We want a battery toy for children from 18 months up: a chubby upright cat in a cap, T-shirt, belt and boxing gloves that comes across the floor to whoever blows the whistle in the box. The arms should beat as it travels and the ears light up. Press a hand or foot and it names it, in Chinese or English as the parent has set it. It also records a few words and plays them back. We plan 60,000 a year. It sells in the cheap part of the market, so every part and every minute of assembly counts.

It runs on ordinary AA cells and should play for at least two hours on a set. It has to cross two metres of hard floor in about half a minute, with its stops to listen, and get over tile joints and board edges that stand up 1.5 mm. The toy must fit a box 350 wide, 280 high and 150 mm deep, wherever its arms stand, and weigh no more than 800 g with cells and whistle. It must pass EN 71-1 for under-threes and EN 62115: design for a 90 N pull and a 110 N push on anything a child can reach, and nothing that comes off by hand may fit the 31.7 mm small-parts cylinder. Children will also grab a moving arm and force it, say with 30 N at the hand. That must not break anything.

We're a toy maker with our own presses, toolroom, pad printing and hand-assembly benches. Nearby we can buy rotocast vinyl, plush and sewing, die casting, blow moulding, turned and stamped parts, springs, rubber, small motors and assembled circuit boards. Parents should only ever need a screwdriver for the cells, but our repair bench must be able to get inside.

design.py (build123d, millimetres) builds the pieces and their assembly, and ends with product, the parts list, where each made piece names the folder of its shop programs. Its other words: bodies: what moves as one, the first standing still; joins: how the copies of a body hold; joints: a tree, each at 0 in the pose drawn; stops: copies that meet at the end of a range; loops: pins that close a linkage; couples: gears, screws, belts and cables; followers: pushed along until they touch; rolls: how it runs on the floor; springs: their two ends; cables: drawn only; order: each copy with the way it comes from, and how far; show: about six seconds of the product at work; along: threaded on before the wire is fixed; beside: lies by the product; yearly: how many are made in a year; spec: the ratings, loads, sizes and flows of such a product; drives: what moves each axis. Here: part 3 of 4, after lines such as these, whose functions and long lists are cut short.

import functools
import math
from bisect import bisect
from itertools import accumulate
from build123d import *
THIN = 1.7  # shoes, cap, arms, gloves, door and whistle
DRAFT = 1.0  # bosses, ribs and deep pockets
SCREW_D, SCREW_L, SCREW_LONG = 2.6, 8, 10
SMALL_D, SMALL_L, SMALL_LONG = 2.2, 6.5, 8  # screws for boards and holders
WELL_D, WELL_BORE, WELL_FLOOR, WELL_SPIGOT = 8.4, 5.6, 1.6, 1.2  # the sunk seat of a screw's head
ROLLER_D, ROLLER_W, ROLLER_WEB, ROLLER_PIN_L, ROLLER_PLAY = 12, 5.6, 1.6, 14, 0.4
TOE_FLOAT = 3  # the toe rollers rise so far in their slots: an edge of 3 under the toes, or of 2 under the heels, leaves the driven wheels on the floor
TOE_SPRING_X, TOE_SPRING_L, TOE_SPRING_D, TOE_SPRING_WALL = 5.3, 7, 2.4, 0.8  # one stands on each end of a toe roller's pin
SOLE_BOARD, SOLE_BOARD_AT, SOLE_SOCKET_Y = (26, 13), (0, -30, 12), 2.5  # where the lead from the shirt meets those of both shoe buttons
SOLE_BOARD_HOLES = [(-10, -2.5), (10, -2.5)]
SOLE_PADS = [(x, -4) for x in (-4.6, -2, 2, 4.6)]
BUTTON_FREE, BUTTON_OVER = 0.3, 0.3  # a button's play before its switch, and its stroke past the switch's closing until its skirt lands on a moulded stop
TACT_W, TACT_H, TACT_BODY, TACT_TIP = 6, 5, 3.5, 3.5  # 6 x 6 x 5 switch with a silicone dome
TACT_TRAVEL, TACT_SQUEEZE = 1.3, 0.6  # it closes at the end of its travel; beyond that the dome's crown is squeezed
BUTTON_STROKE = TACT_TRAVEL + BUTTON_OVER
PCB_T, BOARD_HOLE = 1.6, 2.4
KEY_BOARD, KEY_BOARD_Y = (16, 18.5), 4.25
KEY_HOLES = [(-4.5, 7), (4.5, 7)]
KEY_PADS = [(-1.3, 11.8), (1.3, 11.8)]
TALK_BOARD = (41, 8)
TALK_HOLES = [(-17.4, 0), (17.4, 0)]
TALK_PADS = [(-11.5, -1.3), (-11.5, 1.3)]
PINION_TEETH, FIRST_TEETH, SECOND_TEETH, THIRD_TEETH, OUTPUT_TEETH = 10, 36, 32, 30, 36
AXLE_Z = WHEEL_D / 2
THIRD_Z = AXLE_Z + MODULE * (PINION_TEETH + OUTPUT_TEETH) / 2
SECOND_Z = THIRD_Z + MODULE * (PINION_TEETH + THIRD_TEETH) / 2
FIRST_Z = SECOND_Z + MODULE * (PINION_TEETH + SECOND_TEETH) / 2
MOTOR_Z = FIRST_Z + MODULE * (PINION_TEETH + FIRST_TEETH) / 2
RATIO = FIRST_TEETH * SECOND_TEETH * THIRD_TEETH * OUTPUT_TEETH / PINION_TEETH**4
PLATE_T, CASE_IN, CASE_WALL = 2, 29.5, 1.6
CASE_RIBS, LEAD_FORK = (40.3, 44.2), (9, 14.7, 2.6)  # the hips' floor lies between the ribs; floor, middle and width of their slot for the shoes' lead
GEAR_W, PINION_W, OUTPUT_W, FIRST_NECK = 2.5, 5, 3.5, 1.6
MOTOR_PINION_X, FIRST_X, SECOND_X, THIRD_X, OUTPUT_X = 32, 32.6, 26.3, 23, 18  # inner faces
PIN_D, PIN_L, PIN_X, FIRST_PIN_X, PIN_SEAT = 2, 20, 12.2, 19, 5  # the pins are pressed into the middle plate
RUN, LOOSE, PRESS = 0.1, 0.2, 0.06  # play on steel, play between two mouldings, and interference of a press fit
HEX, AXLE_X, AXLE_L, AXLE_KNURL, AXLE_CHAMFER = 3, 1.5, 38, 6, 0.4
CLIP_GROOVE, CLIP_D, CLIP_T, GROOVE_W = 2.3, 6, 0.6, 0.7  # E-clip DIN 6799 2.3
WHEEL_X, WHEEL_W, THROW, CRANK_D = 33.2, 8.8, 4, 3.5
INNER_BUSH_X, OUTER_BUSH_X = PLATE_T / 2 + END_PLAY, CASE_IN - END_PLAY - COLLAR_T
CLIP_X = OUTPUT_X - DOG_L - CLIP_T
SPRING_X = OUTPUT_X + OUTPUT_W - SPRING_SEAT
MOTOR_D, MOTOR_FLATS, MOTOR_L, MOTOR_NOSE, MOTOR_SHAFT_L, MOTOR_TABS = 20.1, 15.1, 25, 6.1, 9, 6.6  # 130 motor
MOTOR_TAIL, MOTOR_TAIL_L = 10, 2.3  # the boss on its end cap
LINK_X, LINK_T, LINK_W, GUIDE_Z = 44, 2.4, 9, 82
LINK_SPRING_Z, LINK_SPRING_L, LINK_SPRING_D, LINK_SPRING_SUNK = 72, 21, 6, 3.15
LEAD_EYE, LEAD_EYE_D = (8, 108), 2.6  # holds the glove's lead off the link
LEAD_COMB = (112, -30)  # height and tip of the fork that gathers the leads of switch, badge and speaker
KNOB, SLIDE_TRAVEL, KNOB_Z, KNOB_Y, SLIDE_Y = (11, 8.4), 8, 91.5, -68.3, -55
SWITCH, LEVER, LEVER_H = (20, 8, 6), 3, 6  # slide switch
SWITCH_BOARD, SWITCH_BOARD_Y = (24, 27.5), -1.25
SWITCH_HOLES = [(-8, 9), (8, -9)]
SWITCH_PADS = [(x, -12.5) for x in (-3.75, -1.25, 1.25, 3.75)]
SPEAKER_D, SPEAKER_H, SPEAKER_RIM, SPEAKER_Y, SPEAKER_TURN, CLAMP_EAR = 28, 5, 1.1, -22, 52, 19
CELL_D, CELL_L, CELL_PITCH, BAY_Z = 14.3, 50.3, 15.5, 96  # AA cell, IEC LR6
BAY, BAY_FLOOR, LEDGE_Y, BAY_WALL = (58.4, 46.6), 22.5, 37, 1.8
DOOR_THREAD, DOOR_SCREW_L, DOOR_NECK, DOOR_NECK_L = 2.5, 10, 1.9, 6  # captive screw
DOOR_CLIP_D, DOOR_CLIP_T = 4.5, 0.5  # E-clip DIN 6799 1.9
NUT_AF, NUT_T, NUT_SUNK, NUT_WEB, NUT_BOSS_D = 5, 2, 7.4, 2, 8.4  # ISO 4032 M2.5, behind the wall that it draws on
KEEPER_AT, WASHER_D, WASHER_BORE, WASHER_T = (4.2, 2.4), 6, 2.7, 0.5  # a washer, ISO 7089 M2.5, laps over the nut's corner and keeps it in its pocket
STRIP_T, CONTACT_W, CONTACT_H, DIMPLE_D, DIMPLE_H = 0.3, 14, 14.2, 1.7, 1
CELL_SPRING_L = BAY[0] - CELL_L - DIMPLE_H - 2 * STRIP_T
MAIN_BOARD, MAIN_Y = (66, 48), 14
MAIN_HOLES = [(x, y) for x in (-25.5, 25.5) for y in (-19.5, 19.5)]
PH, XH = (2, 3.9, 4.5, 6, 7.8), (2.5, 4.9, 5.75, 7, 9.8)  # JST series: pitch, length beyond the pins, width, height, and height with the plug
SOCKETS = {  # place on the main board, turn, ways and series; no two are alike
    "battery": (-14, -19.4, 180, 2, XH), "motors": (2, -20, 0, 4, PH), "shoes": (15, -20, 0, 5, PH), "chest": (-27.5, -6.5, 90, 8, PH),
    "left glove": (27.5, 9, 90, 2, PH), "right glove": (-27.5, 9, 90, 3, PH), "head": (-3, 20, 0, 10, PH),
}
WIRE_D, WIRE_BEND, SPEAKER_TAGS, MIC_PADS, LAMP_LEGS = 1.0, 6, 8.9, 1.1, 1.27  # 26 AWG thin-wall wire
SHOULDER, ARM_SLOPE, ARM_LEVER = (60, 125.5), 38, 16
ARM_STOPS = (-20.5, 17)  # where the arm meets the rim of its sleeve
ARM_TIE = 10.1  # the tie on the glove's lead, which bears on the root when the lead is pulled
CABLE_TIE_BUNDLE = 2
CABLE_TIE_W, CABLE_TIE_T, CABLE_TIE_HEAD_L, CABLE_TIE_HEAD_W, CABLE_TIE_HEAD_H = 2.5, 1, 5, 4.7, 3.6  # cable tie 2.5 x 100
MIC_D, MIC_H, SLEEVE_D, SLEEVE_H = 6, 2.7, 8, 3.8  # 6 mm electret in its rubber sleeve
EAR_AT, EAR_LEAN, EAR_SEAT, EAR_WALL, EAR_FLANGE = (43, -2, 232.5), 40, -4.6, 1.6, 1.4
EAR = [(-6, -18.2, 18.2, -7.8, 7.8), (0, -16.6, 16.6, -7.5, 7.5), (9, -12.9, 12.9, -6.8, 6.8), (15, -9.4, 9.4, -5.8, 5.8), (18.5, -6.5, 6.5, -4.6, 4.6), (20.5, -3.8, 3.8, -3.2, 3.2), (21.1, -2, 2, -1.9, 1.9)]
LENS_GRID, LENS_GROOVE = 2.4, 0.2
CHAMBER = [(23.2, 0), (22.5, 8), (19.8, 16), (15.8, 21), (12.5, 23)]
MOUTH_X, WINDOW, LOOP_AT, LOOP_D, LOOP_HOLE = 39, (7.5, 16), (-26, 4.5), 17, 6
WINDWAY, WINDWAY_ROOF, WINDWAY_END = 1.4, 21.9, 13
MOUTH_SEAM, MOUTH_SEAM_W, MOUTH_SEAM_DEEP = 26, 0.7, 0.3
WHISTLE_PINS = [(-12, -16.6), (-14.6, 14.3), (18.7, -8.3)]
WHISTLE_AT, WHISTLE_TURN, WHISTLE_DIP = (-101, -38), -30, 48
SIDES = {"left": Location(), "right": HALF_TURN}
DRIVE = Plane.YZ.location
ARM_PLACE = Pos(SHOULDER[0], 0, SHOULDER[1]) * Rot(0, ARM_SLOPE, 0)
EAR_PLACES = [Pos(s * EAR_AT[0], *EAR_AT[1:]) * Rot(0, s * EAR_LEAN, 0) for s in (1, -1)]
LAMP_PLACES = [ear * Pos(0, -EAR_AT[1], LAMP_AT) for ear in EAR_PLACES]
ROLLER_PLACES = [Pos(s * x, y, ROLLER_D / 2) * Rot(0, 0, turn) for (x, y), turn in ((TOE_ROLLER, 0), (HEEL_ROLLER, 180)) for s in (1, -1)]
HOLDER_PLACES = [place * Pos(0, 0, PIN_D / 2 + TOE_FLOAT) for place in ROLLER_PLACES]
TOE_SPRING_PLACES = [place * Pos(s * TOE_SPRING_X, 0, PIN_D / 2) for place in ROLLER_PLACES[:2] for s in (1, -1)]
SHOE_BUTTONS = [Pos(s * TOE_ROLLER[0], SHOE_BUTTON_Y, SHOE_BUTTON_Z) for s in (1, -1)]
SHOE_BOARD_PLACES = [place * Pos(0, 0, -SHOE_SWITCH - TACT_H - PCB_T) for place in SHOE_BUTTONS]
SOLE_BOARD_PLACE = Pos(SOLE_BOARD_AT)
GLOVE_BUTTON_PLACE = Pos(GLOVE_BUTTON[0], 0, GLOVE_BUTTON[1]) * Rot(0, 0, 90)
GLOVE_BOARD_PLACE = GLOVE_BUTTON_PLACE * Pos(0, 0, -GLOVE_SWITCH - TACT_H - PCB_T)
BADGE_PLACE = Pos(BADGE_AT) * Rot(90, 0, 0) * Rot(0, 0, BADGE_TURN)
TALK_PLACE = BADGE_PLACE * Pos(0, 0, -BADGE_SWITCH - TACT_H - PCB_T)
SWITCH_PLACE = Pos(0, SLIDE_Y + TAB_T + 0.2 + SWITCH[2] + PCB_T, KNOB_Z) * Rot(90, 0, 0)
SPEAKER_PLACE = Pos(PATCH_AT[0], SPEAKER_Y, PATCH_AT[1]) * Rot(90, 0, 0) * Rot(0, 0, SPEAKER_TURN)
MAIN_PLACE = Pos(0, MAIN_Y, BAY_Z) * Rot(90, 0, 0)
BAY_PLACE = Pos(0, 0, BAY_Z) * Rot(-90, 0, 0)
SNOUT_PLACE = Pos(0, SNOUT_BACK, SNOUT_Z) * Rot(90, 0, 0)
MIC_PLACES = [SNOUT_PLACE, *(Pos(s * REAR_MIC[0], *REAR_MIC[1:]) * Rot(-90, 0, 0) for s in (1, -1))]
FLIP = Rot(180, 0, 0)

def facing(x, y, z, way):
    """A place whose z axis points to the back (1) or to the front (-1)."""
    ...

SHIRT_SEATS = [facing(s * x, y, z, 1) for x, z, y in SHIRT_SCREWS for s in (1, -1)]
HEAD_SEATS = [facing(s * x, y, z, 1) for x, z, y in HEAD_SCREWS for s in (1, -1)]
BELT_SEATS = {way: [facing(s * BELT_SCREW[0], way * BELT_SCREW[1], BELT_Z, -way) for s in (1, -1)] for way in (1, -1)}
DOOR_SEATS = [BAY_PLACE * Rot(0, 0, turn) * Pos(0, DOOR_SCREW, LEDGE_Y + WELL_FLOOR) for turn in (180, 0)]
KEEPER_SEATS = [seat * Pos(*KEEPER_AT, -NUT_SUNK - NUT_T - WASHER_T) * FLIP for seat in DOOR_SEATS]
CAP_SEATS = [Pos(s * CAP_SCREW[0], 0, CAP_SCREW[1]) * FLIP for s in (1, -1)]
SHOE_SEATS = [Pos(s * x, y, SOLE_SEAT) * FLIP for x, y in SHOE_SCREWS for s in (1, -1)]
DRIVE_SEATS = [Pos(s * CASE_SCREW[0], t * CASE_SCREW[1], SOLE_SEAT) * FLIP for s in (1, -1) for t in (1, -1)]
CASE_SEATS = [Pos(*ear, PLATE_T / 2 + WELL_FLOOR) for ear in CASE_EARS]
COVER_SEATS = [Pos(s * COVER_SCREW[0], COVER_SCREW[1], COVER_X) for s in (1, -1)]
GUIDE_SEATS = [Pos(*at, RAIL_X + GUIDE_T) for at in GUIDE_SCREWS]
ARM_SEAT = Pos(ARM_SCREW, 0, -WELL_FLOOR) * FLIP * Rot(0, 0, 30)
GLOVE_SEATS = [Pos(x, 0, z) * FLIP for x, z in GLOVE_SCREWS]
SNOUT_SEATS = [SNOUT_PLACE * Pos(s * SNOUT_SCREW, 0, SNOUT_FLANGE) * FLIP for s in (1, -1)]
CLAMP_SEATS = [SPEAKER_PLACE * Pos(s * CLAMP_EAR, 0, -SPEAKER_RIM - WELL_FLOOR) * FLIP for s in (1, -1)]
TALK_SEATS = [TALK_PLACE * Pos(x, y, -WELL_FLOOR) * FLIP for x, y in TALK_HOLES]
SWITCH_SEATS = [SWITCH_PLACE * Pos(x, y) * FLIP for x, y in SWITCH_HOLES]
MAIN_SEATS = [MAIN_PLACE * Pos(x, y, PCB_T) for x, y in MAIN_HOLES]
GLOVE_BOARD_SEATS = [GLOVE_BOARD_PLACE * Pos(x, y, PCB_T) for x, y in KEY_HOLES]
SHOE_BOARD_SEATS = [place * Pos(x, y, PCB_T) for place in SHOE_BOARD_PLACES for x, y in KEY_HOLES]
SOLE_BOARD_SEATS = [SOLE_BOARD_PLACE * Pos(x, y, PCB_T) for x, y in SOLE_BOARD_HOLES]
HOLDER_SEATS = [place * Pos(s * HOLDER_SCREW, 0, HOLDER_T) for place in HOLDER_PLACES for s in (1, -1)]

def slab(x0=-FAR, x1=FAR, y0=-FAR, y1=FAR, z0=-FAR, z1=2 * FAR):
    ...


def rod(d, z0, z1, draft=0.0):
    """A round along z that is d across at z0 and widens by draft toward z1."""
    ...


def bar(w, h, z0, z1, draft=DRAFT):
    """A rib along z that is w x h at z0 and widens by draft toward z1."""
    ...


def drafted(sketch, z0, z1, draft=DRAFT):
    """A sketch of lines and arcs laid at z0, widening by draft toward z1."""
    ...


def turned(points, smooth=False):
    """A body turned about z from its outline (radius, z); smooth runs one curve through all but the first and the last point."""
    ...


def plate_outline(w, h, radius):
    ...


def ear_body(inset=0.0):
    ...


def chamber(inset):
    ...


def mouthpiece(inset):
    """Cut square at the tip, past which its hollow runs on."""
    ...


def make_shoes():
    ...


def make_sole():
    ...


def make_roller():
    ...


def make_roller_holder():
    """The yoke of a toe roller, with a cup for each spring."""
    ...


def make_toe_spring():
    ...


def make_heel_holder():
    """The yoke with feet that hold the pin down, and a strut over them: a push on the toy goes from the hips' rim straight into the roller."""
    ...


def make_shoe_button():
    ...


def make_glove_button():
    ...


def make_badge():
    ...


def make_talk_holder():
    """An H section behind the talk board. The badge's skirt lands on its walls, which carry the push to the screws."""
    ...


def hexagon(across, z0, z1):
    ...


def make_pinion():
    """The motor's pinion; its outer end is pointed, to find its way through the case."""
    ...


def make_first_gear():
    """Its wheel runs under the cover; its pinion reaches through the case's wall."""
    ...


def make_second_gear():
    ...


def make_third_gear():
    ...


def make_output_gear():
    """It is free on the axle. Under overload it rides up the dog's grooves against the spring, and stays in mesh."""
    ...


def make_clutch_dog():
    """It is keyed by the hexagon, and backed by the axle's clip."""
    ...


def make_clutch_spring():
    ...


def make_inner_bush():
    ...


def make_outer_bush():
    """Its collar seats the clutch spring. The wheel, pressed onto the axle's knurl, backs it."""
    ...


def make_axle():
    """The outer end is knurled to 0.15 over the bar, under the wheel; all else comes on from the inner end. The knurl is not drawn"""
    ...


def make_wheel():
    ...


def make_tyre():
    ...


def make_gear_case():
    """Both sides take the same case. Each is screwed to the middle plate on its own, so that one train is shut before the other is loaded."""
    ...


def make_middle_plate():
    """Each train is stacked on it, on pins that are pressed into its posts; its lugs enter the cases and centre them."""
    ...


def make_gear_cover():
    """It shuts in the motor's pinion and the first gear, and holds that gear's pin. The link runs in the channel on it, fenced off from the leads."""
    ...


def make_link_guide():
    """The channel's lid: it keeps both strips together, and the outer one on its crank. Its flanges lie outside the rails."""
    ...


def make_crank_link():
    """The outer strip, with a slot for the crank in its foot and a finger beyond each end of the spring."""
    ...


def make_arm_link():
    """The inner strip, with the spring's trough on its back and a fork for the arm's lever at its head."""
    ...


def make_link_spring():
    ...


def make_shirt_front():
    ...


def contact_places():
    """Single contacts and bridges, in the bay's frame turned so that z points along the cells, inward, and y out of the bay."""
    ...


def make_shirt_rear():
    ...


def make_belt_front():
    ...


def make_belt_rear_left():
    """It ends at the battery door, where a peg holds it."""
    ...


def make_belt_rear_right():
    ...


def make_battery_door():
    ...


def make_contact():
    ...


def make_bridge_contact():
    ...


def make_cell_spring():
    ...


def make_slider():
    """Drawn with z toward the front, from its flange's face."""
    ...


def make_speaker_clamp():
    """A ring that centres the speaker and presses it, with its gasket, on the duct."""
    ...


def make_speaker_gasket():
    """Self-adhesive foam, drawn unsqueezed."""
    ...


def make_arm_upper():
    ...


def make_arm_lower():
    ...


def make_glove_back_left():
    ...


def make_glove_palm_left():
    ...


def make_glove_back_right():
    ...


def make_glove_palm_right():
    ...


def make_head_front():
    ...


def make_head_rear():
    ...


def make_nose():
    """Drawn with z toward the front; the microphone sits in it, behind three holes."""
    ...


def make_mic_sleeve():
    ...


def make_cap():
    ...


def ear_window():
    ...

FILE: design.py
def make_ear():
    """A cup with a flange; the lens shows through its open front."""
    with BuildPart() as ear:
        add(ear_body())
        extrude(Plane.XY.offset(EAR_SEAT) * plate_outline(2 * EAR[0][2] + 1.6, 2 * EAR[0][4] + 3.4, 6), -EAR_FLANGE)
        add([ear_body(EAR_WALL), ear_window() & slab(z0=EAR_SEAT - EAR_FLANGE - 1, y0=-EAR[0][4] - 2)], mode=Mode.SUBTRACT)
    return ear.part


def make_ear_lens():
    """A translucent cup; a shallow grid on its front spreads the light."""
    face = EAR_WALL + 0.08
    with BuildPart() as grid:
        with BuildSketch(Plane.XZ.offset(2)):
            with Locations((0, 4)):
                with GridLocations(LENS_GRID, 1, 8, 1):
                    Rectangle(0.6, 19)
                with GridLocations(1, LENS_GRID, 1, 8):
                    Rectangle(19, 0.6)
        extrude(amount=8)
        add(ear_body(face + LENS_GROOVE), mode=Mode.SUBTRACT)
    with BuildPart() as lens:
        add(ear_body(face))
        add(grid.part, mode=Mode.SUBTRACT)
        add([ear_body(face + 1.3), slab(z1=EAR_SEAT - EAR_FLANGE)], mode=Mode.SUBTRACT)
    return lens.part


# ---- Whistle
def whistle_room(inset):
    """The chamber and the hollow of the mouthpiece, less the block between them through which the windway runs."""
    block = Pos((WINDOW[0] / 2 + WINDWAY_END) / 2, WINDWAY_ROOF + 1) * bar(WINDWAY_END - WINDOW[0] / 2, 2 * WINDWAY + 5, -5, 25)
    rooms = [chamber(inset), mouthpiece(inset) - Rot(0, 0, 250) * rod(2 * (CHAMBER[0][0] - THIN + inset) - 0.8, -5, 30, 1.5) - slab(x1=WINDWAY_END - 1)]
    return [room - block for room in rooms]


def whistle_window():
    """The windway throws the air across the window, at the middle of the bevelled lip."""
    (long, wide), floor = WINDOW, WINDWAY_ROOF - WINDWAY
    lip = WINDWAY_ROOF - WINDWAY / 2 + 0.5
    with BuildSketch() as outline:
        Polygon((-long / 2, floor - 3), (long / 2 + 0.5, floor - 3), (long / 2 + 0.5, floor), (WINDWAY_END + 2, floor), (WINDWAY_END + 2, WINDWAY_ROOF - 0.6), (WINDWAY_END, WINDWAY_ROOF), (long / 2, WINDWAY_ROOF),
                (long / 2, lip + 4), (-long / 2 - 7, lip + 4), (-long / 2, lip), align=None)
    return drafted(outline.sketch, wide / 2, -1, 0.6)


@functools.cache
def whistle_half():
    with BuildPart() as half:
        add([chamber(0), mouthpiece(0)])
        add(slab(MOUTH_SEAM, MOUTH_SEAM + MOUTH_SEAM_W, z0=-0.1) - mouthpiece(MOUTH_SEAM_DEEP), mode=Mode.SUBTRACT)  # the seam round the mouthpiece
        with BuildSketch():
            with Locations(LOOP_AT):
                Circle(LOOP_D / 2)
                Circle(LOOP_HOLE / 2, mode=Mode.SUBTRACT)
        loop = extrude(amount=2, mode=Mode.PRIVATE)
        add(loop.solid().fillet(1.2, loop.edges().group_by(Axis.Z)[-1]))
        add(rod(2 * CHAMBER[-1][0] - 2, CHAMBER[-1][1] - 0.4, CHAMBER[-1][1] + 1, 20), mode=Mode.SUBTRACT)
        add([room.cut(*[Pos(at) * rod(4, -2, 24, DRAFT) for at in WHISTLE_PINS]) for room in whistle_room(THIN)], mode=Mode.SUBTRACT)
        add(whistle_window(), mode=Mode.SUBTRACT)
    return half.part


def make_whistle_right():
    with BuildPart() as half:
        add(whistle_half())
        add([Pos(at) * rod(1.9, 1, -2, -1) for at in WHISTLE_PINS])
    return half.part


def make_whistle_left():
    with BuildPart() as half:
        add(whistle_half())
        add([Pos(at) * rod(2, -1, 2.5) for at in WHISTLE_PINS], mode=Mode.SUBTRACT)
        mirror(about=Plane.XY, mode=Mode.REPLACE)
    return half.part


# ---- Boards
def board(size, middle, screws, pads):
    with BuildPart() as bare:
        with BuildSketch():
            with Locations((0, middle)):
                RectangleRounded(*size, 1.5)
            for d, places in ((BOARD_HOLE, screws), (WIRE_D, pads)):
                for place in places:
                    with Locations(place):
                        Circle(d / 2, mode=Mode.SUBTRACT)
        extrude(amount=PCB_T)
    return bare.part


def make_main_board():
    return board(MAIN_BOARD, 0, MAIN_HOLES, [])


def make_button_board():
    return board(KEY_BOARD, KEY_BOARD_Y, KEY_HOLES, KEY_PADS)


def make_talk_board():
    return board(TALK_BOARD, 0, TALK_HOLES, TALK_PADS)


def make_sole_board():
    return board(SOLE_BOARD, 0, SOLE_BOARD_HOLES, SOLE_PADS)


def make_switch_board():
    return board(SWITCH_BOARD, SWITCH_BOARD_Y, SWITCH_HOLES, SWITCH_PADS)


# ---- Bought parts
def make_screw(d, long):
    """Pan-head tapping screw with a cross recess."""
    head, high = 0.95 * d, 0.83 * d
    with BuildPart() as screw:
        add(turned([(0, -long), (0.1 * d, -long), (d / 2, 0.8 * d - long), (d / 2, 0), (head, 0), (head, 0.58 * high), (0.67 * head, high), (0, high)]))
        add([bar(w, h, 0.35 * high, high + 0.1, 8) for w, h in ((0.75 * d, 0.15 * d), (0.15 * d, 0.75 * d))], mode=Mode.SUBTRACT)
    return screw.part


def make_door_screw():
    """Captive pan-head screw: its clip slides on the waist, and cannot pass the thread."""
    r, neck = DOOR_THREAD / 2, DOOR_NECK / 2
    with BuildPart() as screw:
        add(turned([(0, -DOOR_SCREW_L), (r - 0.3, -DOOR_SCREW_L), (r, 0.3 - DOOR_SCREW_L), (r, -DOOR_NECK_L), (neck, -DOOR_NECK_L), (neck, 0), (DOOR_THREAD, 0), (DOOR_THREAD, 0.95), (1.45, 2.1), (0, 2.1)]))
        add([bar(w, h, 0.8, 2.2, 8) for w, h in ((1.9, 0.4), (0.4, 1.9))], mode=Mode.SUBTRACT)
    return screw.part


def make_nut():
    corner = NUT_AF / math.sqrt(3) + 0.1
    with BuildPart() as nut:
        add(hexagon(NUT_AF, 0, NUT_T))
        add(turned([(DOOR_THREAD / 2, 0), (NUT_AF / 2, 0), (corner, 0.35), (corner, NUT_T - 0.35), (NUT_AF / 2, NUT_T), (DOOR_THREAD / 2, NUT_T)]), mode=Mode.INTERSECT)
    return nut.part


def make_washer():
    with BuildPart() as washer:
        add(rod(WASHER_D, 0, WASHER_T))
        add(rod(WASHER_BORE, 0, WASHER_T), mode=Mode.SUBTRACT)
    return washer.part


def make_clip(groove, d, thick):
    """E-clip, open toward +x."""
    with BuildPart() as clip:
        with BuildSketch():
            Circle(d / 2)
            Circle(groove / 2, mode=Mode.SUBTRACT)
            Rectangle(d, 0.85 * groove, align=(Align.MIN, Align.CENTER), mode=Mode.SUBTRACT)
        extrude(amount=thick)
    return clip.part


def make_cable_tie():
    r = CABLE_TIE_BUNDLE / 2
    with BuildPart() as tie:
        with Locations((-r - CABLE_TIE_T / 2, 0, -r - CABLE_TIE_HEAD_H / 2)):
            Box(CABLE_TIE_HEAD_L, CABLE_TIE_HEAD_W, CABLE_TIE_HEAD_H)
            fillet(tie.edges().filter_by(Axis.Z), CABLE_TIE_HEAD_L / 5)
            fillet(tie.faces().sort_by(Axis.Z)[0].edges(), CABLE_TIE_T / 3)
            Box(CABLE_TIE_T * 2, CABLE_TIE_W + 0.6, CABLE_TIE_HEAD_H, mode=Mode.SUBTRACT)  # the slot for the tail
            Box(CABLE_TIE_T, CABLE_TIE_W, CABLE_TIE_HEAD_H)  # the tail, cut flush
        with BuildSketch(Plane.XZ):  # the strap leaves the head sideways and comes back down into it
            Circle(r + CABLE_TIE_T)
            with Locations((-(r + CABLE_TIE_T) / 2, -(r + CABLE_TIE_T) / 2)):
                Rectangle(r + CABLE_TIE_T, r + CABLE_TIE_T)
            Circle(r, mode=Mode.SUBTRACT)
            with Locations((-r / 2, -r / 2)):
                Rectangle(r, r, mode=Mode.SUBTRACT)
        extrude(amount=CABLE_TIE_W / 2, both=True)
    return tie.part


def make_pin(long):
    with BuildPart() as pin:
        add(rod(PIN_D, 0, long))
        chamfer(pin.edges().filter_by(GeomType.CIRCLE), 0.2)
    return pin.part


def make_cell():
    with BuildPart() as cell:
        add(rod(CELL_D, 0, CELL_L - 1.2))
        chamfer(cell.edges().filter_by(GeomType.CIRCLE), 0.4)
        add(rod(5.1, 1, CELL_L))
    return cell.part


def make_motor():
    with BuildPart() as motor:
        for less, long in ((0, MOTOR_L - 5), (1, MOTOR_L)):  # can and end cap
            with BuildSketch():
                Circle((MOTOR_D - less) / 2)
                Rectangle(MOTOR_D + 1, MOTOR_FLATS - less, mode=Mode.INTERSECT)
            extrude(amount=-long)
        fillet(motor.faces().sort_by(Axis.Z)[-1].edges(), 0.9)
        add([rod(MOTOR_NOSE, -1, 1.6), rod(MOTOR_TAIL, -MOTOR_L - MOTOR_TAIL_L, -1)])
        add([Pos(s * MOTOR_TABS, 0) * bar(0.4, 2, -MOTOR_L - 3, -MOTOR_L, 0) for s in (1, -1)])
        add(rod(PIN_D + 0.04, -2.6, 2), mode=Mode.SUBTRACT)
    return motor.part


def make_motor_shaft():
    with BuildPart() as shaft:
        add(rod(PIN_D, -2.5, MOTOR_SHAFT_L))
        chamfer(shaft.edges().group_by(Axis.Z)[-1], 0.2)
    return shaft.part


def make_tact_switch():
    with BuildPart() as body:
        add(bar(TACT_W, TACT_W, 0, TACT_BODY, 0))
        with GridLocations(7.4, 4.5, 2, 2):
            Box(1.6, 0.7, 0.3, align=(Align.CENTER, Align.CENTER, Align.MIN))
        add(rod(TACT_TIP + 0.2, TACT_BODY - 0.8 - TACT_TRAVEL - TACT_SQUEEZE, TACT_H), mode=Mode.SUBTRACT)
    return body.part


def make_tact_plunger():
    with BuildPart() as plunger:
        add(rod(TACT_TIP, TACT_BODY - 0.8, TACT_H))
        chamfer(plunger.edges().group_by(Axis.Z)[-1], 0.15)
    return plunger.part


def make_slide_switch():
    with BuildPart() as body:
        add(bar(*SWITCH[:2], 0, SWITCH[2], 0))
        add(bar(LEVER + SLIDE_TRAVEL + 0.1, LEVER + 0.2, SWITCH[2] - 2, SWITCH[2], 0), mode=Mode.SUBTRACT)
    return body.part


def make_switch_lever():
    with BuildPart() as lever:
        add(bar(LEVER, LEVER, SWITCH[2] - 1.95, SWITCH[2] + LEVER_H, 0))
        chamfer(lever.edges().group_by(Axis.Z)[-1], 0.3)
    return lever.part


def make_speaker():
    r = SPEAKER_D / 2
    with BuildPart() as speaker:
        add(turned([(0, -0.8), (3, -1), (5, -2), (r - 3, -0.5), (r - 2, -0.5), (r - 2, 0), (r, 0), (r, -SPEAKER_RIM), (r - 2.3, -SPEAKER_RIM), (r - 2.6, -3.1), (6.75, -3.1), (6.75, -SPEAKER_H), (0, -SPEAKER_H)]))
        add(Pos(0, -SPEAKER_TAGS) * bar(5, 3.6, -3.7, -3, 0))
    return speaker.part


def make_microphone():
    with BuildPart() as capsule:
        add(rod(MIC_D, 0, MIC_H + 0.2))
        chamfer(capsule.edges().group_by(Axis.Z)[-1], 0.25)
        add([Pos(s * MIC_PADS, 0) * rod(1.3, -0.2, 0.1) for s in (1, -1)])
    return capsule.part


def make_lamp():
    with BuildPart() as lamp:
        add(rod(5, 0, 8.6))
        fillet(lamp.edges().group_by(Axis.Z)[-1], 2.4)
        add([rod(5.8, 0, 1), *(Pos(s * LAMP_LEGS, 0) * bar(0.5, 0.5, -4, 0.5, 0) for s in (1, -1))])
    return lamp.part


def make_socket(name):
    """JST top-entry header; the slot in its wall keys the plug."""
    *_, ways, (pitch, ends, wide, high, _) = SOCKETS[name]
    long = pitch * (ways - 1) + ends
    with BuildPart() as socket:
        add(bar(long, wide, 0, high, 0))
        add([bar(long - 1, wide - 1, 1.5, high, 0), Pos(0, wide / 2) * bar(long - 2.7, 2, 2.5, high, 0)], mode=Mode.SUBTRACT)
    return socket.part


def make_plug(name):
    """JST crimp housing."""
    *_, ways, (pitch, ends, wide, high, top) = SOCKETS[name]
    long = pitch * (ways - 1) + ends
    with BuildPart() as plug:
        add([bar(long - 1 + PRESS, wide - 1, 1.5, high, 0), bar(long - 0.1, wide, high, top, 0), Pos(0, wide / 2 - 0.5) * bar(long - 2.9, 1, 3, high, 0)])
    return plug.part


# ---- Where the copies sit
def on_drive(x, y):
    """A place in the left and in the right gear train: x along the axle, y above the floor."""
    return [side * DRIVE * Pos(0, y, x) for side in SIDES.values()]

def on_arms(place):
    """A place on the left arm, and the same on the right arm."""
    return [side * ARM_PLACE * place for side in SIDES.values()]


def whistle_place():
    return Pos(*WHISTLE_AT, CHAMBER[0][0]) * Rot(0, 0, WHISTLE_TURN) * Rot(0, WHISTLE_DIP, 0) * Rot(90, 0, 0)


ARMS = on_arms(Location())
KEY_PLACES = [*on_arms(GLOVE_BOARD_PLACE), *SHOE_BOARD_PLACES]
TACT_PLACES = [place * Pos(0, 0, PCB_T) for place in [*KEY_PLACES, TALK_PLACE]]
CELL_PLACES = [BAY_PLACE * Pos(0, k * CELL_PITCH, BAY_FLOOR + CELL_D / 2) * Rot(0, 90 if k else -90, 0) * Pos(0, 0, STRIP_T + CELL_SPRING_L - BAY[0] / 2) for k in (1, 0, -1)]
SOCKET_PLACES = {name: MAIN_PLACE * Pos(x, y, PCB_T) * Rot(0, 0, turn) for name, (x, y, turn, *_) in SOCKETS.items()}
SOLE_SOCKET_PLACE = SOLE_BOARD_PLACE * Pos(0, SOLE_SOCKET_Y, PCB_T)
SCREWS = {
    **{f"{side} arm": [arm * seat for seat in (ARM_SEAT, *GLOVE_SEATS)] for side, arm in zip(SIDES, ARMS)},
    "head": HEAD_SEATS, "cap": CAP_SEATS, "front belt": BELT_SEATS[-1], "rear belt": BELT_SEATS[1], "shirt": SHIRT_SEATS, "sole": SHOE_SEATS + DRIVE_SEATS, "speaker": CLAMP_SEATS,
}
SMALL_SCREWS = {
    **{f"{side} arm": [arm * seat for seat in GLOVE_BOARD_SEATS] for side, arm in zip(SIDES, ARMS)},
    **{f"{side} {name}": [turn * DRIVE * seat for seat in seats] for side, turn in SIDES.items() for name, seats in (("cover", COVER_SEATS), ("guide", GUIDE_SEATS))},
    "sole boards": SHOE_BOARD_SEATS + SOLE_BOARD_SEATS, "nose": SNOUT_SEATS, "switch": SWITCH_SEATS, "main": MAIN_SEATS, "keepers": KEEPER_SEATS,
}
LONG_SCREWS = {"talk": TALK_SEATS, "holders": HOLDER_SEATS}
CASE_SCREWS = {side: [turn * DRIVE * seat for seat in CASE_SEATS] for side, turn in SIDES.items()}
FASTENERS = {"Screw": SCREWS, "Small screw": SMALL_SCREWS, "Long small screw": LONG_SCREWS, "Case screw": CASE_SCREWS, "Door screw": {"door": DOOR_SEATS}}


def placed(piece, places):
    return [place * piece for place in places]


if __name__ == "__main__":
    assembly = Compound(children=[
        Pos() * make_shoes(),  # Shoes-1
        Pos() * make_sole(),  # Sole-1
        *placed(make_roller(), [place * Rot(0, 90, 0) for place in ROLLER_PLACES]),  # Roller
        *placed(make_pin(ROLLER_PIN_L), [place * Rot(0, 90, 0) * Pos(0, 0, -ROLLER_PIN_L / 2) for place in ROLLER_PLACES]),  # Roller pin
        *placed(make_toe_spring(), TOE_SPRING_PLACES),  # Toe spring
        *placed(make_roller_holder(), HOLDER_PLACES[:2]),  # Roller holder
        *placed(make_heel_holder(), HOLDER_PLACES[2:]),  # Heel holder
        SOLE_BOARD_PLACE * make_sole_board(),  # Sole board-1
        *placed(make_shoe_button(), SHOE_BUTTONS),  # Shoe button
        *placed(make_gear_case(), on_drive(0, 0)),  # Gear case
        DRIVE * make_middle_plate(),  # Middle plate-1
        *placed(make_motor(), on_drive(CASE_IN, MOTOR_Z)),  # Motor
        *placed(make_motor_shaft(), on_drive(CASE_IN, MOTOR_Z)),  # Motor shaft
        *placed(make_pinion(), [place * FLIP for place in on_drive(MOTOR_PINION_X + PINION_W, MOTOR_Z)]),  # Pinion
        *placed(make_first_gear(), on_drive(FIRST_X, FIRST_Z)),  # First gear
        *placed(make_pin(PIN_L), on_drive(FIRST_PIN_X, FIRST_Z) + on_drive(PIN_X, SECOND_Z) + on_drive(PIN_X, THIRD_Z)),  # Gear pin
        *placed(make_second_gear(), on_drive(SECOND_X, SECOND_Z)),  # Second gear
        *placed(make_third_gear(), on_drive(THIRD_X, THIRD_Z)),  # Third gear
        *placed(make_axle(), on_drive(AXLE_X, AXLE_Z)),  # Axle
        *placed(make_clip(CLIP_GROOVE, CLIP_D, CLIP_T), on_drive(CLIP_X, AXLE_Z)),  # Axle clip
        *placed(make_inner_bush(), on_drive(INNER_BUSH_X, AXLE_Z)),  # Inner bush
        *placed(make_clutch_spring(), on_drive(SPRING_X, AXLE_Z)),  # Clutch spring
        *placed(make_clutch_dog(), on_drive(OUTPUT_X, AXLE_Z)),  # Clutch dog
        *placed(make_output_gear(), on_drive(OUTPUT_X, AXLE_Z)),  # Output gear
        *placed(make_outer_bush(), on_drive(OUTER_BUSH_X, AXLE_Z)),  # Outer bush
        *placed(make_wheel(), on_drive(WHEEL_X, AXLE_Z)),  # Wheel
        *placed(make_tyre(), on_drive(WHEEL_X + 1.2, AXLE_Z)),  # Tyre
        *placed(make_crank_link(), on_drive(LINK_X, AXLE_Z)),  # Crank link
        *placed(make_arm_link(), on_drive(LINK_X, AXLE_Z)),  # Arm link
        *placed(make_link_spring(), [Pos(s * (LINK_X - LINK_SPRING_SUNK), 0, LINK_SPRING_Z) for s in (1, -1)]),  # Link spring
        *placed(make_gear_cover(), on_drive(0, 0)),  # Gear cover
        *placed(make_link_guide(), on_drive(0, 0)),  # Link guide
        Pos() * make_shirt_front(),  # Shirt front-1
        Pos() * make_shirt_rear(),  # Shirt rear-1
        Pos() * make_belt_front(),  # Belt front-1
        Pos() * make_belt_rear_left(),  # Belt rear left-1
        Pos() * make_belt_rear_right(),  # Belt rear right-1
        facing(-SLIDE_TRAVEL / 2, SLIDE_Y, KNOB_Z, -1) * make_slider(),  # Slider-1
        SWITCH_PLACE * make_switch_board(),  # Switch board-1
        SWITCH_PLACE * Pos(0, 0, PCB_T) * make_slide_switch(),  # Slide switch-1
        SWITCH_PLACE * Pos(-SLIDE_TRAVEL / 2, 0, PCB_T) * make_switch_lever(),  # Switch lever-1
        BADGE_PLACE * make_badge(),  # Badge-1
        TALK_PLACE * make_talk_board(),  # Talk board-1
        TALK_PLACE * make_talk_holder(),  # Talk holder-1
        *placed(make_button_board(), KEY_PLACES),  # Button board
        *placed(make_tact_switch(), TACT_PLACES),  # Tact switch
        *placed(make_tact_plunger(), TACT_PLACES),  # Tact plunger
        SPEAKER_PLACE * make_speaker(),  # Speaker-1
        SPEAKER_PLACE * make_speaker_gasket(),  # Speaker gasket-1
        SPEAKER_PLACE * Pos(0, 0, -SPEAKER_RIM) * make_speaker_clamp(),  # Speaker clamp-1
        MAIN_PLACE * make_main_board(),  # Main board-1
        SOCKET_PLACES["battery"] * make_socket("battery"),  # Battery socket-1
        SOCKET_PLACES["battery"] * make_plug("battery"),  # Battery plug-1
        SOCKET_PLACES["motors"] * make_socket("motors"),  # Motors socket-1
        SOCKET_PLACES["motors"] * make_plug("motors"),  # Motors plug-1
        SOCKET_PLACES["chest"] * make_socket("chest"),  # Chest socket-1
        SOCKET_PLACES["chest"] * make_plug("chest"),  # Chest plug-1
        SOCKET_PLACES["left glove"] * make_socket("left glove"),  # Left glove socket-1
        SOCKET_PLACES["left glove"] * make_plug("left glove"),  # Left glove plug-1
        SOCKET_PLACES["right glove"] * make_socket("right glove"),  # Right glove socket-1
        SOCKET_PLACES["right glove"] * make_plug("right glove"),  # Right glove plug-1
        SOCKET_PLACES["head"] * make_socket("head"),  # Head socket-1
        SOCKET_PLACES["head"] * make_plug("head"),  # Head plug-1
        *placed(make_socket("shoes"), [SOCKET_PLACES["shoes"], SOLE_SOCKET_PLACE]),  # Shoes socket
        *placed(make_plug("shoes"), [SOCKET_PLACES["shoes"], SOLE_SOCKET_PLACE]),  # Shoes plug
        *placed(make_contact(), contact_places()[0]),  # Contact
        *placed(make_bridge_contact(), contact_places()[1]),  # Bridge contact
        *placed(make_cell(), CELL_PLACES),  # Cell
        *placed(make_cell_spring(), [place * Pos(0, 0, -CELL_SPRING_L) for place in CELL_PLACES]),  # Cell spring
        *placed(make_nut(), [seat * Pos(0, 0, -NUT_SUNK - NUT_T) for seat in DOOR_SEATS]),  # Door nut
        *placed(make_washer(), [seat * Pos(0, 0, -WASHER_T) for seat in KEEPER_SEATS]),  # Keeper washer
        Pos() * make_battery_door(),  # Battery door-1
        *placed(make_arm_upper(), ARMS),  # Arm upper
        *placed(make_arm_lower(), ARMS),  # Arm lower
        *placed(make_cable_tie(), on_arms(Pos(ARM_TIE, 0) * Rot(0, 0, 90))),  # Cable tie
        ARMS[0] * make_glove_back_left(),  # Glove back left-1
        ARMS[0] * make_glove_palm_left(),  # Glove palm left-1
        ARMS[1] * make_glove_back_right(),  # Glove back right-1
        ARMS[1] * make_glove_palm_right(),  # Glove palm right-1
        *placed(make_glove_button(), on_arms(GLOVE_BUTTON_PLACE)),  # Glove button
        Pos() * make_head_front(),  # Head front-1
        Pos() * make_head_rear(),  # Head rear-1
        SNOUT_PLACE * make_nose(),  # Nose-1
        *placed(make_mic_sleeve(), MIC_PLACES),  # Microphone sleeve
        *placed(make_microphone(), MIC_PLACES),  # Microphone
        *placed(make_lamp(), LAMP_PLACES),  # Ear lamp
        Pos() * make_cap(),  # Cap-1
        *placed(make_ear(), EAR_PLACES),  # Ear
        *placed(make_ear_lens(), EAR_PLACES),  # Ear lens
        whistle_place() * make_whistle_left(),  # Whistle left-1
        whistle_place() * make_whistle_right(),  # Whistle right-1
        *placed(make_screw(SCREW_D, SCREW_L), sum(SCREWS.values(), [])),  # Screw
        *placed(make_screw(SMALL_D, SMALL_L), sum(SMALL_SCREWS.values(), [])),  # Small screw
        *placed(make_screw(SMALL_D, SMALL_LONG), sum(LONG_SCREWS.values(), [])),  # Long small screw
        *placed(make_screw(SCREW_D, SCREW_LONG), sum(CASE_SCREWS.values(), [])),  # Case screw
        *placed(make_door_screw(), DOOR_SEATS),  # Door screw
        *placed(make_clip(DOOR_NECK, DOOR_CLIP_D, DOOR_CLIP_T), [seat * Pos(0, 0, -WELL_FLOOR - DOOR_CLIP_T) for seat in DOOR_SEATS]),  # Door clip
    ])


# ---- The product
RED, YELLOW, BLUE, GREEN, ORANGE, WHITE = (f"#{colour} plastic" for colour in ("d2121f", "f6c816", "1c58cc", "1f8a2a", "ff7f14", "f6f6f8"))
NATURAL, IVORY = "#f0eee6 plastic", "#e6dfc2 plastic"
X, Y, Z = Vector(1, 0, 0), Vector(0, 1, 0), Vector(0, 0, 1)


def made(material, finish, *names, **more):
    return {name: {"folder": name.lower().replace(" ", "_"), "material": material, "finish": finish, **more} for name in names}


def bought(what, material, finish, grams):
    return {"bought": what, "material": material, "finish": finish, "grams": grams}


def spot(place, x=0.0, y=0.0, z=0.0):
    return (place * Pos(x, y, z)).position


def axis_of(place):
    return Plane(place).z_dir


def each(piece, count, first=1):
    return [f"{piece}-{k}" for k in range(first, first + count)]


def screws(group, piece="Screw"):
    """The copies of that group, each with its seat."""
    seats = [(name, seat) for name, seats in FASTENERS[piece].items() for seat in seats]
    return {f"{piece}-{k}": seat for k, (name, seat) in enumerate(seats, 1) if name == group}


def put(copies, way=None, travel=30):
    return {"put": [copies] if isinstance(copies, str) else copies, **({"from": way, "travel": travel} if way else {})}


def drive_in(seats, travel=15):
    return [put(copy, axis_of(seat), travel) for copy, seat in seats.items()]


def group(name, steps, way, travel):
    """Built aside, then put in as one."""
    return [{"group": name, "steps": steps}, put("@" + name, way, travel)]


def switch_on(board_copy, k):
    return [put(board_copy), put([f"Tact switch-{k}", f"Tact plunger-{k}"], axis_of(TACT_PLACES[k - 1]), 10)]


def gear_train(k, side):
    """One side is stacked on the middle plate and shut; cover, wheel and link follow from the same side."""
    out, across = (X, Y) if k == 1 else (-X, -Y)
    clutch = [put(f"Axle-{k}"), put(f"Outer bush-{k}", -out, 40), put(f"Clutch spring-{k}", -out, 40), put(f"Output gear-{k}", -out), put(f"Clutch dog-{k}", -out),
              put(f"Axle clip-{k}", -across, 8), put(f"Inner bush-{k}", -out)]
    return [
        put([f"Gear pin-{k + i}" for i in (0, 2, 4)], out), *group(f"clutch {k}", clutch, out, 45), put(f"Third gear-{k}", out), put(f"Second gear-{k}", out),
        *group(f"motor {k}", [put([f"Motor-{k}", f"Motor shaft-{k}"]), put(f"Pinion-{k}", out)], out, 45), put(f"Gear case-{k}", out, 45), *drive_in(screws(side, "Case screw"), 40),
        put(f"First gear-{k}", out), put(f"Gear cover-{k}", out), *drive_in(screws(f"{side} cover", "Small screw")),
        *group(f"wheel {k}", [put(f"Wheel-{k}"), put(f"Tyre-{k}", out)], out, 20),
        put(f"Arm link-{k}", out, 20), put(f"Link spring-{k}", out, 15), put(f"Crank link-{k}", out, 15), put(f"Link guide-{k}", out, 15), *drive_in(screws(f"{side} guide", "Small screw")),
    ]


def arm_steps(k, side):
    up, (arm_screw, *glove_screws) = axis_of(ARMS[k - 1]), screws(f"{side} arm").items()
    return [
        put(f"Arm upper-{k}"), put(f"Cable tie-{k}", -up), put(f"Arm lower-{k}", -up), *drive_in(dict([arm_screw])),
        *group(f"{side} glove back", [put(f"Glove back {side}-1"), put(f"Glove button-{k}", -up)], up, 40),
        *group(f"{side} glove palm", [put(f"Glove palm {side}-1"), *group(f"{side} glove board", switch_on(f"Button board-{k}", k), up, 20), *drive_in(screws(f"{side} arm", "Small screw"))], -up, 45),
        *drive_in(dict(glove_screws), 35),
    ]


def microphone(k):
    way = -axis_of(MIC_PLACES[k - 1])
    return group(f"microphone {k}", [put(f"Microphone sleeve-{k}"), put(f"Microphone-{k}", way, 10)], way, 15)


def ear_steps(k):
    way = -axis_of(EAR_PLACES[k - 1])
    return group(f"ear {k}", [put(f"Ear-{k}"), put(f"Ear lens-{k}", way)], way, 32)


def plugs(*names):
    return put([f"{name.capitalize()} plug-1" for name in names], -Y, 12)


GEARBOX_STEPS = [put("Middle plate-1"), *gear_train(1, "left"), *gear_train(2, "right")]
HEAD_STEPS = [
    put("Head front-1"), *group("nose", [put("Nose-1"), *microphone(1)], Y, 25), *drive_in(screws("nose", "Small screw")), put(each("Ear lamp", 2), Y),
    *group("back of the head", [put("Head rear-1"), *microphone(2), *microphone(3)], Y, 40), *drive_in(screws("head"), 70),
    *group("cap", [put("Cap-1"), *ear_steps(1), *ear_steps(2)], Z, 80), *drive_in(screws("cap"), 100),
]
SPRUNG_CONTACTS = {"Contact-1": X, "Bridge contact-2": -X, "Bridge contact-1": X}
BOARD_SOCKETS = [f"{name.capitalize()} socket-1" for name in SOCKETS]
REAR_STEPS = [
    put("Shirt rear-1"), put(["Belt rear left-1", "Belt rear right-1"], Y, 40), *drive_in(screws("rear belt")),
    put(each("Door nut", 2), -Y, 40), put(each("Keeper washer", 2), -Y, 40), *drive_in(screws("keepers", "Small screw")),
    *(step for k, (plate, way) in enumerate(SPRUNG_CONTACTS.items(), 1) for step in group(f"contact {k}", [put(plate), put(f"Cell spring-{k}", way, 10)], Y, 50)), put("Contact-2", Y, 50),
    *group("main board", [put("Main board-1"), put(BOARD_SOCKETS, -Y, 10)], -Y, 30), *drive_in(screws("main", "Small screw")), plugs("battery"),
]
FRONT_STEPS = [
    put("Shirt front-1"), put("Belt front-1", -Y, 40), *drive_in(screws("front belt")),
    put("Slider-1", Y), *group("switch board", [put("Switch board-1"), put(["Slide switch-1", "Switch lever-1"], -Y, 15)], Y, 60), *drive_in(screws("switch", "Small screw")),
    put("Badge-1", Y, 60), *group("talk board", switch_on("Talk board-1", 5), Y, 40), put("Talk holder-1", Y, 40), *drive_in(screws("talk", "Long small screw")),
    *group("speaker", [put("Speaker-1"), put("Speaker gasket-1", -Y, 10)], Y, 30), put("Speaker clamp-1", Y), *drive_in(screws("speaker")),
]
SOLE_STEPS = [
    put("Sole-1"), *(step for k in range(1, 5) for step in group(f"roller {k}", [put(f"Roller-{k}"), put(f"Roller pin-{k}", X, 12)], Z, 20)),
    put(each("Toe spring", 4), Z, 12), put(each("Roller holder", 2) + each("Heel holder", 2), Z, 20), *drive_in(screws("holders", "Long small screw"), 40),
    *(step for k in (3, 4) for step in group(f"shoe board {k}", switch_on(f"Button board-{k}", k), Z, 15)),
    *group("sole board", [put("Sole board-1"), put("Shoes socket-2", Z, 10)], Z, 15), *drive_in(screws("sole boards", "Small screw")), put("Shoes plug-2", Z, 12),
]
DOOR_STEPS = [put("Battery door-1"), *drive_in(screws("door", "Door screw"), 35), *(put(f"Door clip-{k}", -Plane(seat).x_dir, 6) for k, seat in enumerate(DOOR_SEATS, 1))]
# All is laid into the back of the shirt and plugged in with that half open. The shoes' lead hangs out through the hips' floor, and is plugged into the sole at the end
ORDER = [
    *REAR_STEPS,
    *group("left arm", arm_steps(1, "left"), -Y, 45), *group("gearbox", GEARBOX_STEPS, -Y, 40), *group("right arm", arm_steps(2, "right"), -Y, 45),  # the left fork opens to the back, the right to the front
    *group("head", HEAD_STEPS, -Y, 80), plugs("motors", "shoes", "left glove", "right glove", "head", "chest"),
    *group("front of the shirt", FRONT_STEPS, -Y, 80), *drive_in(screws("shirt"), 70),
    *group("shoes", [put("Shoes-1"), put(each("Shoe button", 2), -Z, 40)], -Z, 50), *group("sole", SOLE_STEPS, -Z, 45), *drive_in(screws("sole")),
    put(each("Cell", 3), Y, 50), *group("door", DOOR_STEPS, Y, 40),
    *group("whistle", [put("Whistle left-1"), put("Whistle right-1", axis_of(whistle_place()))], -Y, 80),
]

bodies, joints, loops, couples, stops, followers, drives, springs = {"body": ["Shirt front-1"]}, [], [], [], [], [], [], []


def moving(name, copies, kind, at, axis, on="body", **more):
    bodies[name] = copies
    joints.append({"name": name, "type": kind, "on": on, "moves": name, "at": at, "axis": axis, **more})


def button(name, cap, k, shell, stop, on="body"):
    """A cap that the dome of its switch pushes back. It lands on its stop 0.3 after the switch has closed, with the dome lightly squeezed."""
    at, inward = TACT_PLACES[k - 1].position, -axis_of(TACT_PLACES[k - 1])
    moving(f"{name} button", [cap], "slide", at, inward, on, range=[-BUTTON_FREE, BUTTON_STROKE], holds_by=[f"Tact plunger-{k}", cap])
    moving(f"{name} switch", [f"Tact plunger-{k}"], "slide", at, inward, on, range=[0, TACT_TRAVEL + TACT_SQUEEZE])
    followers.append({"joint": f"{name} switch", "between": [f"Tact plunger-{k}", cap], "toward": -1})
    stops.extend({"joint": f"{name} button", "at": at, "between": [cap, other]} for at, other in ((-BUTTON_FREE, shell), (BUTTON_STROKE, stop)))


for k, (side, s) in enumerate(zip(SIDES, (1, -1)), 1):
    wheel, link, give, arm = f"{side} wheel", f"{side} link", f"{side} link give", f"{side} shoulder"
    moving(wheel, [f"{piece}-{k}" for piece in ("Axle", "Axle clip", "Inner bush", "Clutch spring", "Clutch dog", "Output gear", "Outer bush", "Wheel", "Tyre")], "hinge", (s * CASE_IN, 0, AXLE_Z), X)
    driver, driver_gear = wheel, f"Output gear-{k}"
    for name, copies, z, teeth, own_wheel in (
        ("third gear", [f"Third gear-{k}"], THIRD_Z, OUTPUT_TEETH, f"Third gear-{k}"),
        ("second gear", [f"Second gear-{k}"], SECOND_Z, THIRD_TEETH, f"Second gear-{k}"),
        ("first gear", [f"First gear-{k}"], FIRST_Z, SECOND_TEETH, f"First gear-{k}"),
        ("rotor", [f"Pinion-{k}", f"Motor shaft-{k}"], MOTOR_Z, FIRST_TEETH, None),
    ):
        moving(f"{side} {name}", copies, "hinge", (s * CASE_IN, 0, z), X)
        couples.append({"follows": f"{side} {name}", "drive": driver, "ratio": -teeth / PINION_TEETH, "between": [copies[0], driver_gear]})
        driver, driver_gear = f"{side} {name}", own_wheel
    # The motor gives 0.7 mN m at 7000 rpm on 4.5 V, and the four stages pass 65 percent of it. The clutch sets the peak, at half the stall;
    # under a lighter load the controller narrows its pulses, and so keeps that speed
    drives.append({"joint": wheel, "by": [f"Motor-{k}", f"Motor shaft-{k}"], "rated": round(0.0007 * RATIO * 0.65, 3), "peak": 0.1, "speed": round(7000 * 6 / RATIO)})
    moving(link, [f"Crank link-{k}", f"Link spring-{k}"], "slide", (s * LINK_X, 0, GUIDE_Z), Z, range=[-THROW, THROW])
    # The crank swings the arm 14.5 degrees each way. A hand can hold it, or force it to either stop, wherever the crank stands: the link gives.
    moving(give, [f"Arm link-{k}"], "slide", (s * LINK_X, 0, GUIDE_Z), Z, link, range=[-ARM_LEVER * math.sin(math.radians(stop)) for stop in ARM_STOPS[::-1]])
    spring_x = s * (LINK_X - LINK_SPRING_SUNK)
    springs.append({"copy": f"Link spring-{k}", "from": [link, (spring_x, 0, LINK_SPRING_Z)], "to": [give, (spring_x, 0, LINK_SPRING_Z + LINK_SPRING_L)], "window": True})
    limb = [f"Arm upper-{k}", f"Arm lower-{k}", f"Cable tie-{k}", f"Glove back {side}-1", f"Glove palm {side}-1", f"Button board-{k}", f"Tact switch-{k}", *screws(f"{side} arm"), *screws(f"{side} arm", "Small screw")]
    moving(arm, limb, "hinge", ARMS[k - 1].position, -s * Y, range=list(ARM_STOPS))
    stops.extend({"joint": arm, "at": at, "between": [f"Arm {half}-{k}", "Shirt front-1"]} for at, half in zip(ARM_STOPS, ("lower", "upper")))
    loops.append({"between": [link, wheel], "type": "slot", "at": (s * LINK_X, s * THROW, AXLE_Z), "axis": X, "along": Y})
    loops.append({"between": [give, arm], "type": "slot", "at": (s * LINK_X, 0, SHOULDER[1]), "axis": Y, "along": X})
    button(f"{side} glove", f"Glove button-{k}", k, f"Glove back {side}-1", f"Glove palm {side}-1", arm)
    button(f"{side} shoe", f"Shoe button-{k}", k + 2, "Shoes-1", "Sole-1")
    toe_pin, lift, toe_at = f"Roller pin-{k}", f"{side} toe lift", ROLLER_PLACES[k - 1].position
    moving(lift, [toe_pin], "slide", toe_at, Z, range=[0, TOE_FLOAT])
    stops.extend({"joint": lift, "at": at, "between": [toe_pin, other]} for at, other in ((0, "Sole-1"), (TOE_FLOAT, f"Roller holder-{k}")))
    springs.extend({"copy": f"Toe spring-{i + 1}", "from": [lift, spot(TOE_SPRING_PLACES[i])], "to": ["body", spot(TOE_SPRING_PLACES[i], z=TOE_SPRING_L)]} for i in (2 * k - 2, 2 * k - 1))
    moving(f"{side} toe roller", [f"Roller-{k}"], "hinge", toe_at, X, lift)
    moving(f"{side} heel roller", [f"Roller-{k + 2}"], "hinge", ROLLER_PLACES[k + 1].position, X)
button("talk", "Badge-1", 5, "Shirt front-1", "Talk holder-1")
moving("language slider", ["Slider-1", "Switch lever-1"], "slide", (0, SLIDE_Y, KNOB_Z), X, range=[0, SLIDE_TRAVEL], holds_by=["Switch lever-1", "Slide switch-1"])
stops += [{"joint": "language slider", "at": at, "between": ["Switch lever-1", "Slide switch-1"]} for at in (0, SLIDE_TRAVEL)]

# ---- Leads
def wire(colour, corners, arm=None, fixed=0):
    """One core along straight runs with rounded corners. With an arm, all but the first fixed corners move with it."""
    points = [Vector(corner) for corner in corners]
    ways = [(b - a).normalized() for a, b in zip(points, points[1:])]
    through = [["body", points[0], ways[0]]]
    for k, (before, at, after) in enumerate(zip(points, points[1:], points[2:]), 1):
        lead = min(WIRE_BEND * math.tan(math.radians(ways[k - 1].get_angle(ways[k])) / 2) + 0.5, 0.48 * (at - before).length, 0.48 * (after - at).length)
        body = arm if arm and k >= fixed else "body"
        through += [[body, at - ways[k - 1] * lead, ways[k - 1]], [body, at + ways[k] * lead, ways[k]]]
    return {"d": WIRE_D, "finish": f"{colour} plastic", "through": [*through, [arm or "body", points[-1], ways[-1]]]}


def plug_pins(socket, pins, out, place=None):
    """For each of those cores of a plug, where it leaves and where it first turns."""
    *_, ways, (pitch, *_, top) = SOCKETS[socket]
    return [[spot(place or SOCKET_PLACES[socket], pitch * (pin - (ways + 1) / 2), 0, top + z) for z in (0, out)] for pin in pins]


def lead(socket, cores, out, corners, ends, approach, arm=None, fixed=0, beside=(1, 1, 1)):
    """Cores of one plug, each a pin with its colour, side by side through the corners; each comes to its end from approach."""
    apart = Vector(beside).normalized() * WIRE_D
    return [wire(colour, [*start, *(Vector(corner) + apart * (k - (len(ends) - 1) / 2) for corner in corners), end + Vector(approach), end], arm, fixed)
            for k, (colour, start, end) in enumerate(zip(cores.values(), plug_pins(socket, cores, out), ends))]


def limb_leads(k, side, s):
    arm, mic, lamp = ARMS[k], MIC_PLACES[k + 1], LAMP_PLACES[k]
    on_pads = [[spot(KEY_PLACES[i], x, y, PCB_T + WIRE_D / 2) for x, y in KEY_PADS] for i in (k, k + 2)]
    eye_y, eye_z = -LEAD_EYE[0], LEAD_EYE[1]
    to_shoulder = [(s * 22, -2, eye_z), (s * 26, eye_y, eye_z), (s * 38, eye_y, eye_z), (s * 39, eye_y, 126), (s * 47, eye_y, 133)]
    in_arm = [spot(arm, x, s * y, z) for x, y, z in ((-8.5, 0, 0), (ARM_TIE + 3.2, 0, 0), (17.8, 6.8, 2.6), (40, 5.6, 2.4), (57, 5, 2.6))]
    starts = plug_pins("motors", (3 - 2 * k, 4 - 2 * k), 15 - 3 * k)
    motor = [wire(colour, [*start, (s * 2.7, t * MOTOR_TABS, 73), (s * 2.7, t * MOTOR_TABS, MOTOR_Z + 1)]) for colour, start, t in zip(("red", "blue"), starts, (1, -1))]
    from_sole = [spot(SOLE_BOARD_PLACE, x, y, PCB_T) for x, y in (SOLE_PADS[:1:-1], SOLE_PADS[1::-1])[k]]
    shoe = [wire(colour, [start, start + Z * 8, end + Vector(0, 9, 4), end]) for colour, start, end in zip(("blue", "black"), from_sole, on_pads[1])]
    return [
        *motor, *shoe,
        *lead(f"{side} glove", {1: "orange", 2: "black"}, 4, to_shoulder + in_arm, on_pads[0], spot(arm, -4.4, s * 1.6, 0.4) - arm.position, f"{side} shoulder", 7, (0, s, 0)),
        *lead("head", {9 - 8 * k: "white", 10 - 8 * k: "black"}, 10, [(s * 14, -5, 160)], [spot(mic, t * MIC_PADS, 0, -0.2) for t in (-1, 1)], (0, -18, 0)),
        *lead("head", {7 - 4 * k: "yellow", 8 - 4 * k: "black"}, 10, [(s * 6, -5, 160)], [spot(lamp, t * LAMP_LEGS, 0, -4) for t in (-1, 1)], axis_of(lamp) * -20),
    ]


def battery_leads():
    """Under the main board to the tabs behind it."""
    minus, plus = (spot(place, 0, -BAY_WALL - 1.5 * STRIP_T, -3.3) for place in contact_places()[0])
    red, black = plug_pins("battery", (1, 2), 5)
    behind = (MAIN_Y + BAY_FLOOR - BAY_WALL) / 2 + 0.6
    return [wire(colour, [*start, (start[1].X, start[1].Y, 70), (start[1].X, behind, 70), (tab.X * 0.6, behind, (tab.Z + BAY_Z) / 2), tab]) for colour, start, tab in (("red", red, plus), ("black", black, minus))]


def shoes_lead():
    """Four cores with a plug at each end, down the front of the gearbox through its forks."""
    pins, (floor, middle, _) = (1, 2, 4, 5), LEAD_FORK
    places = [(floor + 0.7 + i * WIRE_D, j * WIRE_D / 2 - middle - 0.2) for i in (0, 1) for j in (1, -1)]
    return [wire(colour, [*start, (x, y, 54), (x, y, 36), *end[::-1]])
            for colour, (x, y), start, end in zip(("blue", "black", "black", "violet"), places, plug_pins("shoes", pins, 22), plug_pins("shoes", pins, 6, SOLE_SOCKET_PLACE))]


def through_comb(row):
    z, tip = LEAD_COMB
    return [(x, tip - 6.4 + row * 1.1 * WIRE_D + ahead, z + rise) for x, ahead, rise in ((-5, 9, 6), (0, 0, 6), (0, 0, -5))]


CABLES = [
    *battery_leads(), *shoes_lead(),
    *lead("chest", {1: "red", 2: "orange"}, 12, through_comb(0), [spot(SWITCH_PLACE, x, y) for x, y in SWITCH_PADS[:2]], (0, 9, 0), beside=X),
    *lead("chest", {3: "green", 4: "black"}, 12, through_comb(1), [spot(SWITCH_PLACE, x, y) for x, y in SWITCH_PADS[2:]], (0, 9, 0), beside=X),
    *lead("chest", {5: "grey", 6: "black"}, 12, [*through_comb(2), (8, -12, 100)], [spot(TALK_PLACE, x, y) for x, y in TALK_PADS], (0, 11, 0), beside=X),
    *lead("chest", {7: "yellow", 8: "yellow"}, 9, [*through_comb(3), (-8, -10, 98)], [spot(SPEAKER_PLACE, x, -SPEAKER_TAGS, -3.7) for x in (-1.35, 1.35)], (0, 7, 0), beside=X),
    *lead("head", {5: "white", 6: "black"}, 10, [(0, -5, 160)], [spot(SNOUT_PLACE, t * MIC_PADS, 0, -0.2) for t in (-1, 1)], (0, 25, 0)),
    *(core for k, (side, s) in enumerate(zip(SIDES, (1, -1))) for core in limb_leads(k, side, s)),
]


def connectors():
    for name, (*_, ways, series) in SOCKETS.items():
        header, housing, amps = (f"B{ways}B-PH-K", f"PHR-{ways}", 2) if series == PH else (f"B{ways}B-XH-A", f"XHP-{ways}", 3)
        yield f"{name.capitalize()} socket", bought(f"JST {header} header, {ways} ways, {amps} A", "pa6", "white plastic", round(0.075 * ways, 2))
        yield f"{name.capitalize()} plug", bought(f"JST {housing} plug, {ways} ways, {amps} A", "pa6", "white plastic", round(0.05 * ways, 2))


MOTOR = "small brushed DC motor 130, 6 V, 12500 rpm, knurled shaft"  # the knurl is not drawn
TACT = "silent tactile switch 6 x 6 x 5 with silicone dome, surface mount, 0.8 N, 1.3 mm travel"
SLIDE = "slide switch 2P3T, 3 positions with detent, 20 x 8, 4 mm travel, 2 A"
product = {
    "name": "Whistle-following cat toy",
    "yearly": 60000,
    "pieces": {
        **made("PP", BLUE, "Shoes"), **made("ABS", BLUE, "Sole", "Roller holder", "Heel holder"), **made("acetal (POM)", BLUE, "Roller"),
        **made("ABS", YELLOW, "Shoe button", "Glove button", "Badge", "Ear"),
        **made("ABS", IVORY, "Speaker clamp", "Talk holder", "Gear cover", "Link guide"),
        **made("PA6", IVORY, "First gear", "Third gear", "Clutch dog", "Inner bush", "Outer bush", "Wheel"),
        **made("acetal (POM)", NATURAL, "Gear case", "Middle plate", "Pinion", "Second gear", "Output gear", "Crank link", "Arm link"),
        **made("free-cutting steel 11SMnPb30", "steel", "Axle"),
        **made("spring steel", "steel", "Clutch spring", "Link spring", "Toe spring"), **made("spring steel", "nickel", "Cell spring"),

        **made("rubber NR", "black rubber", "Tyre"), **made("silicone", "black rubber", "Microphone sleeve"), **made("foam", "black foam", "Speaker gasket"),
        **made("PP", RED, "Shirt front", "Shirt rear", "Battery door"), **made("ABS", RED, "Slider"),
        **made("PP", YELLOW, "Belt front", "Belt rear left", "Belt rear right", "Head front", "Head rear"),
        **made("steel DC01", "nickel", "Contact", "Bridge contact", set=True),
        **made("ABS", GREEN, "Arm upper", "Arm lower"),
        **made("PP", ORANGE, "Glove back left", "Glove palm left", "Glove back right", "Glove palm right"),
        **made("ABS", WHITE, "Cap"), **made("ABS", "#5a2418 plastic", "Nose"), **made("SAN", "#a01410 plastic", "Ear lens"),
        **made("ABS", ORANGE, "Whistle left", "Whistle right"),
        **made("FR4", "green", "Main board", "Button board", "Talk board", "Switch board", "Sole board"),
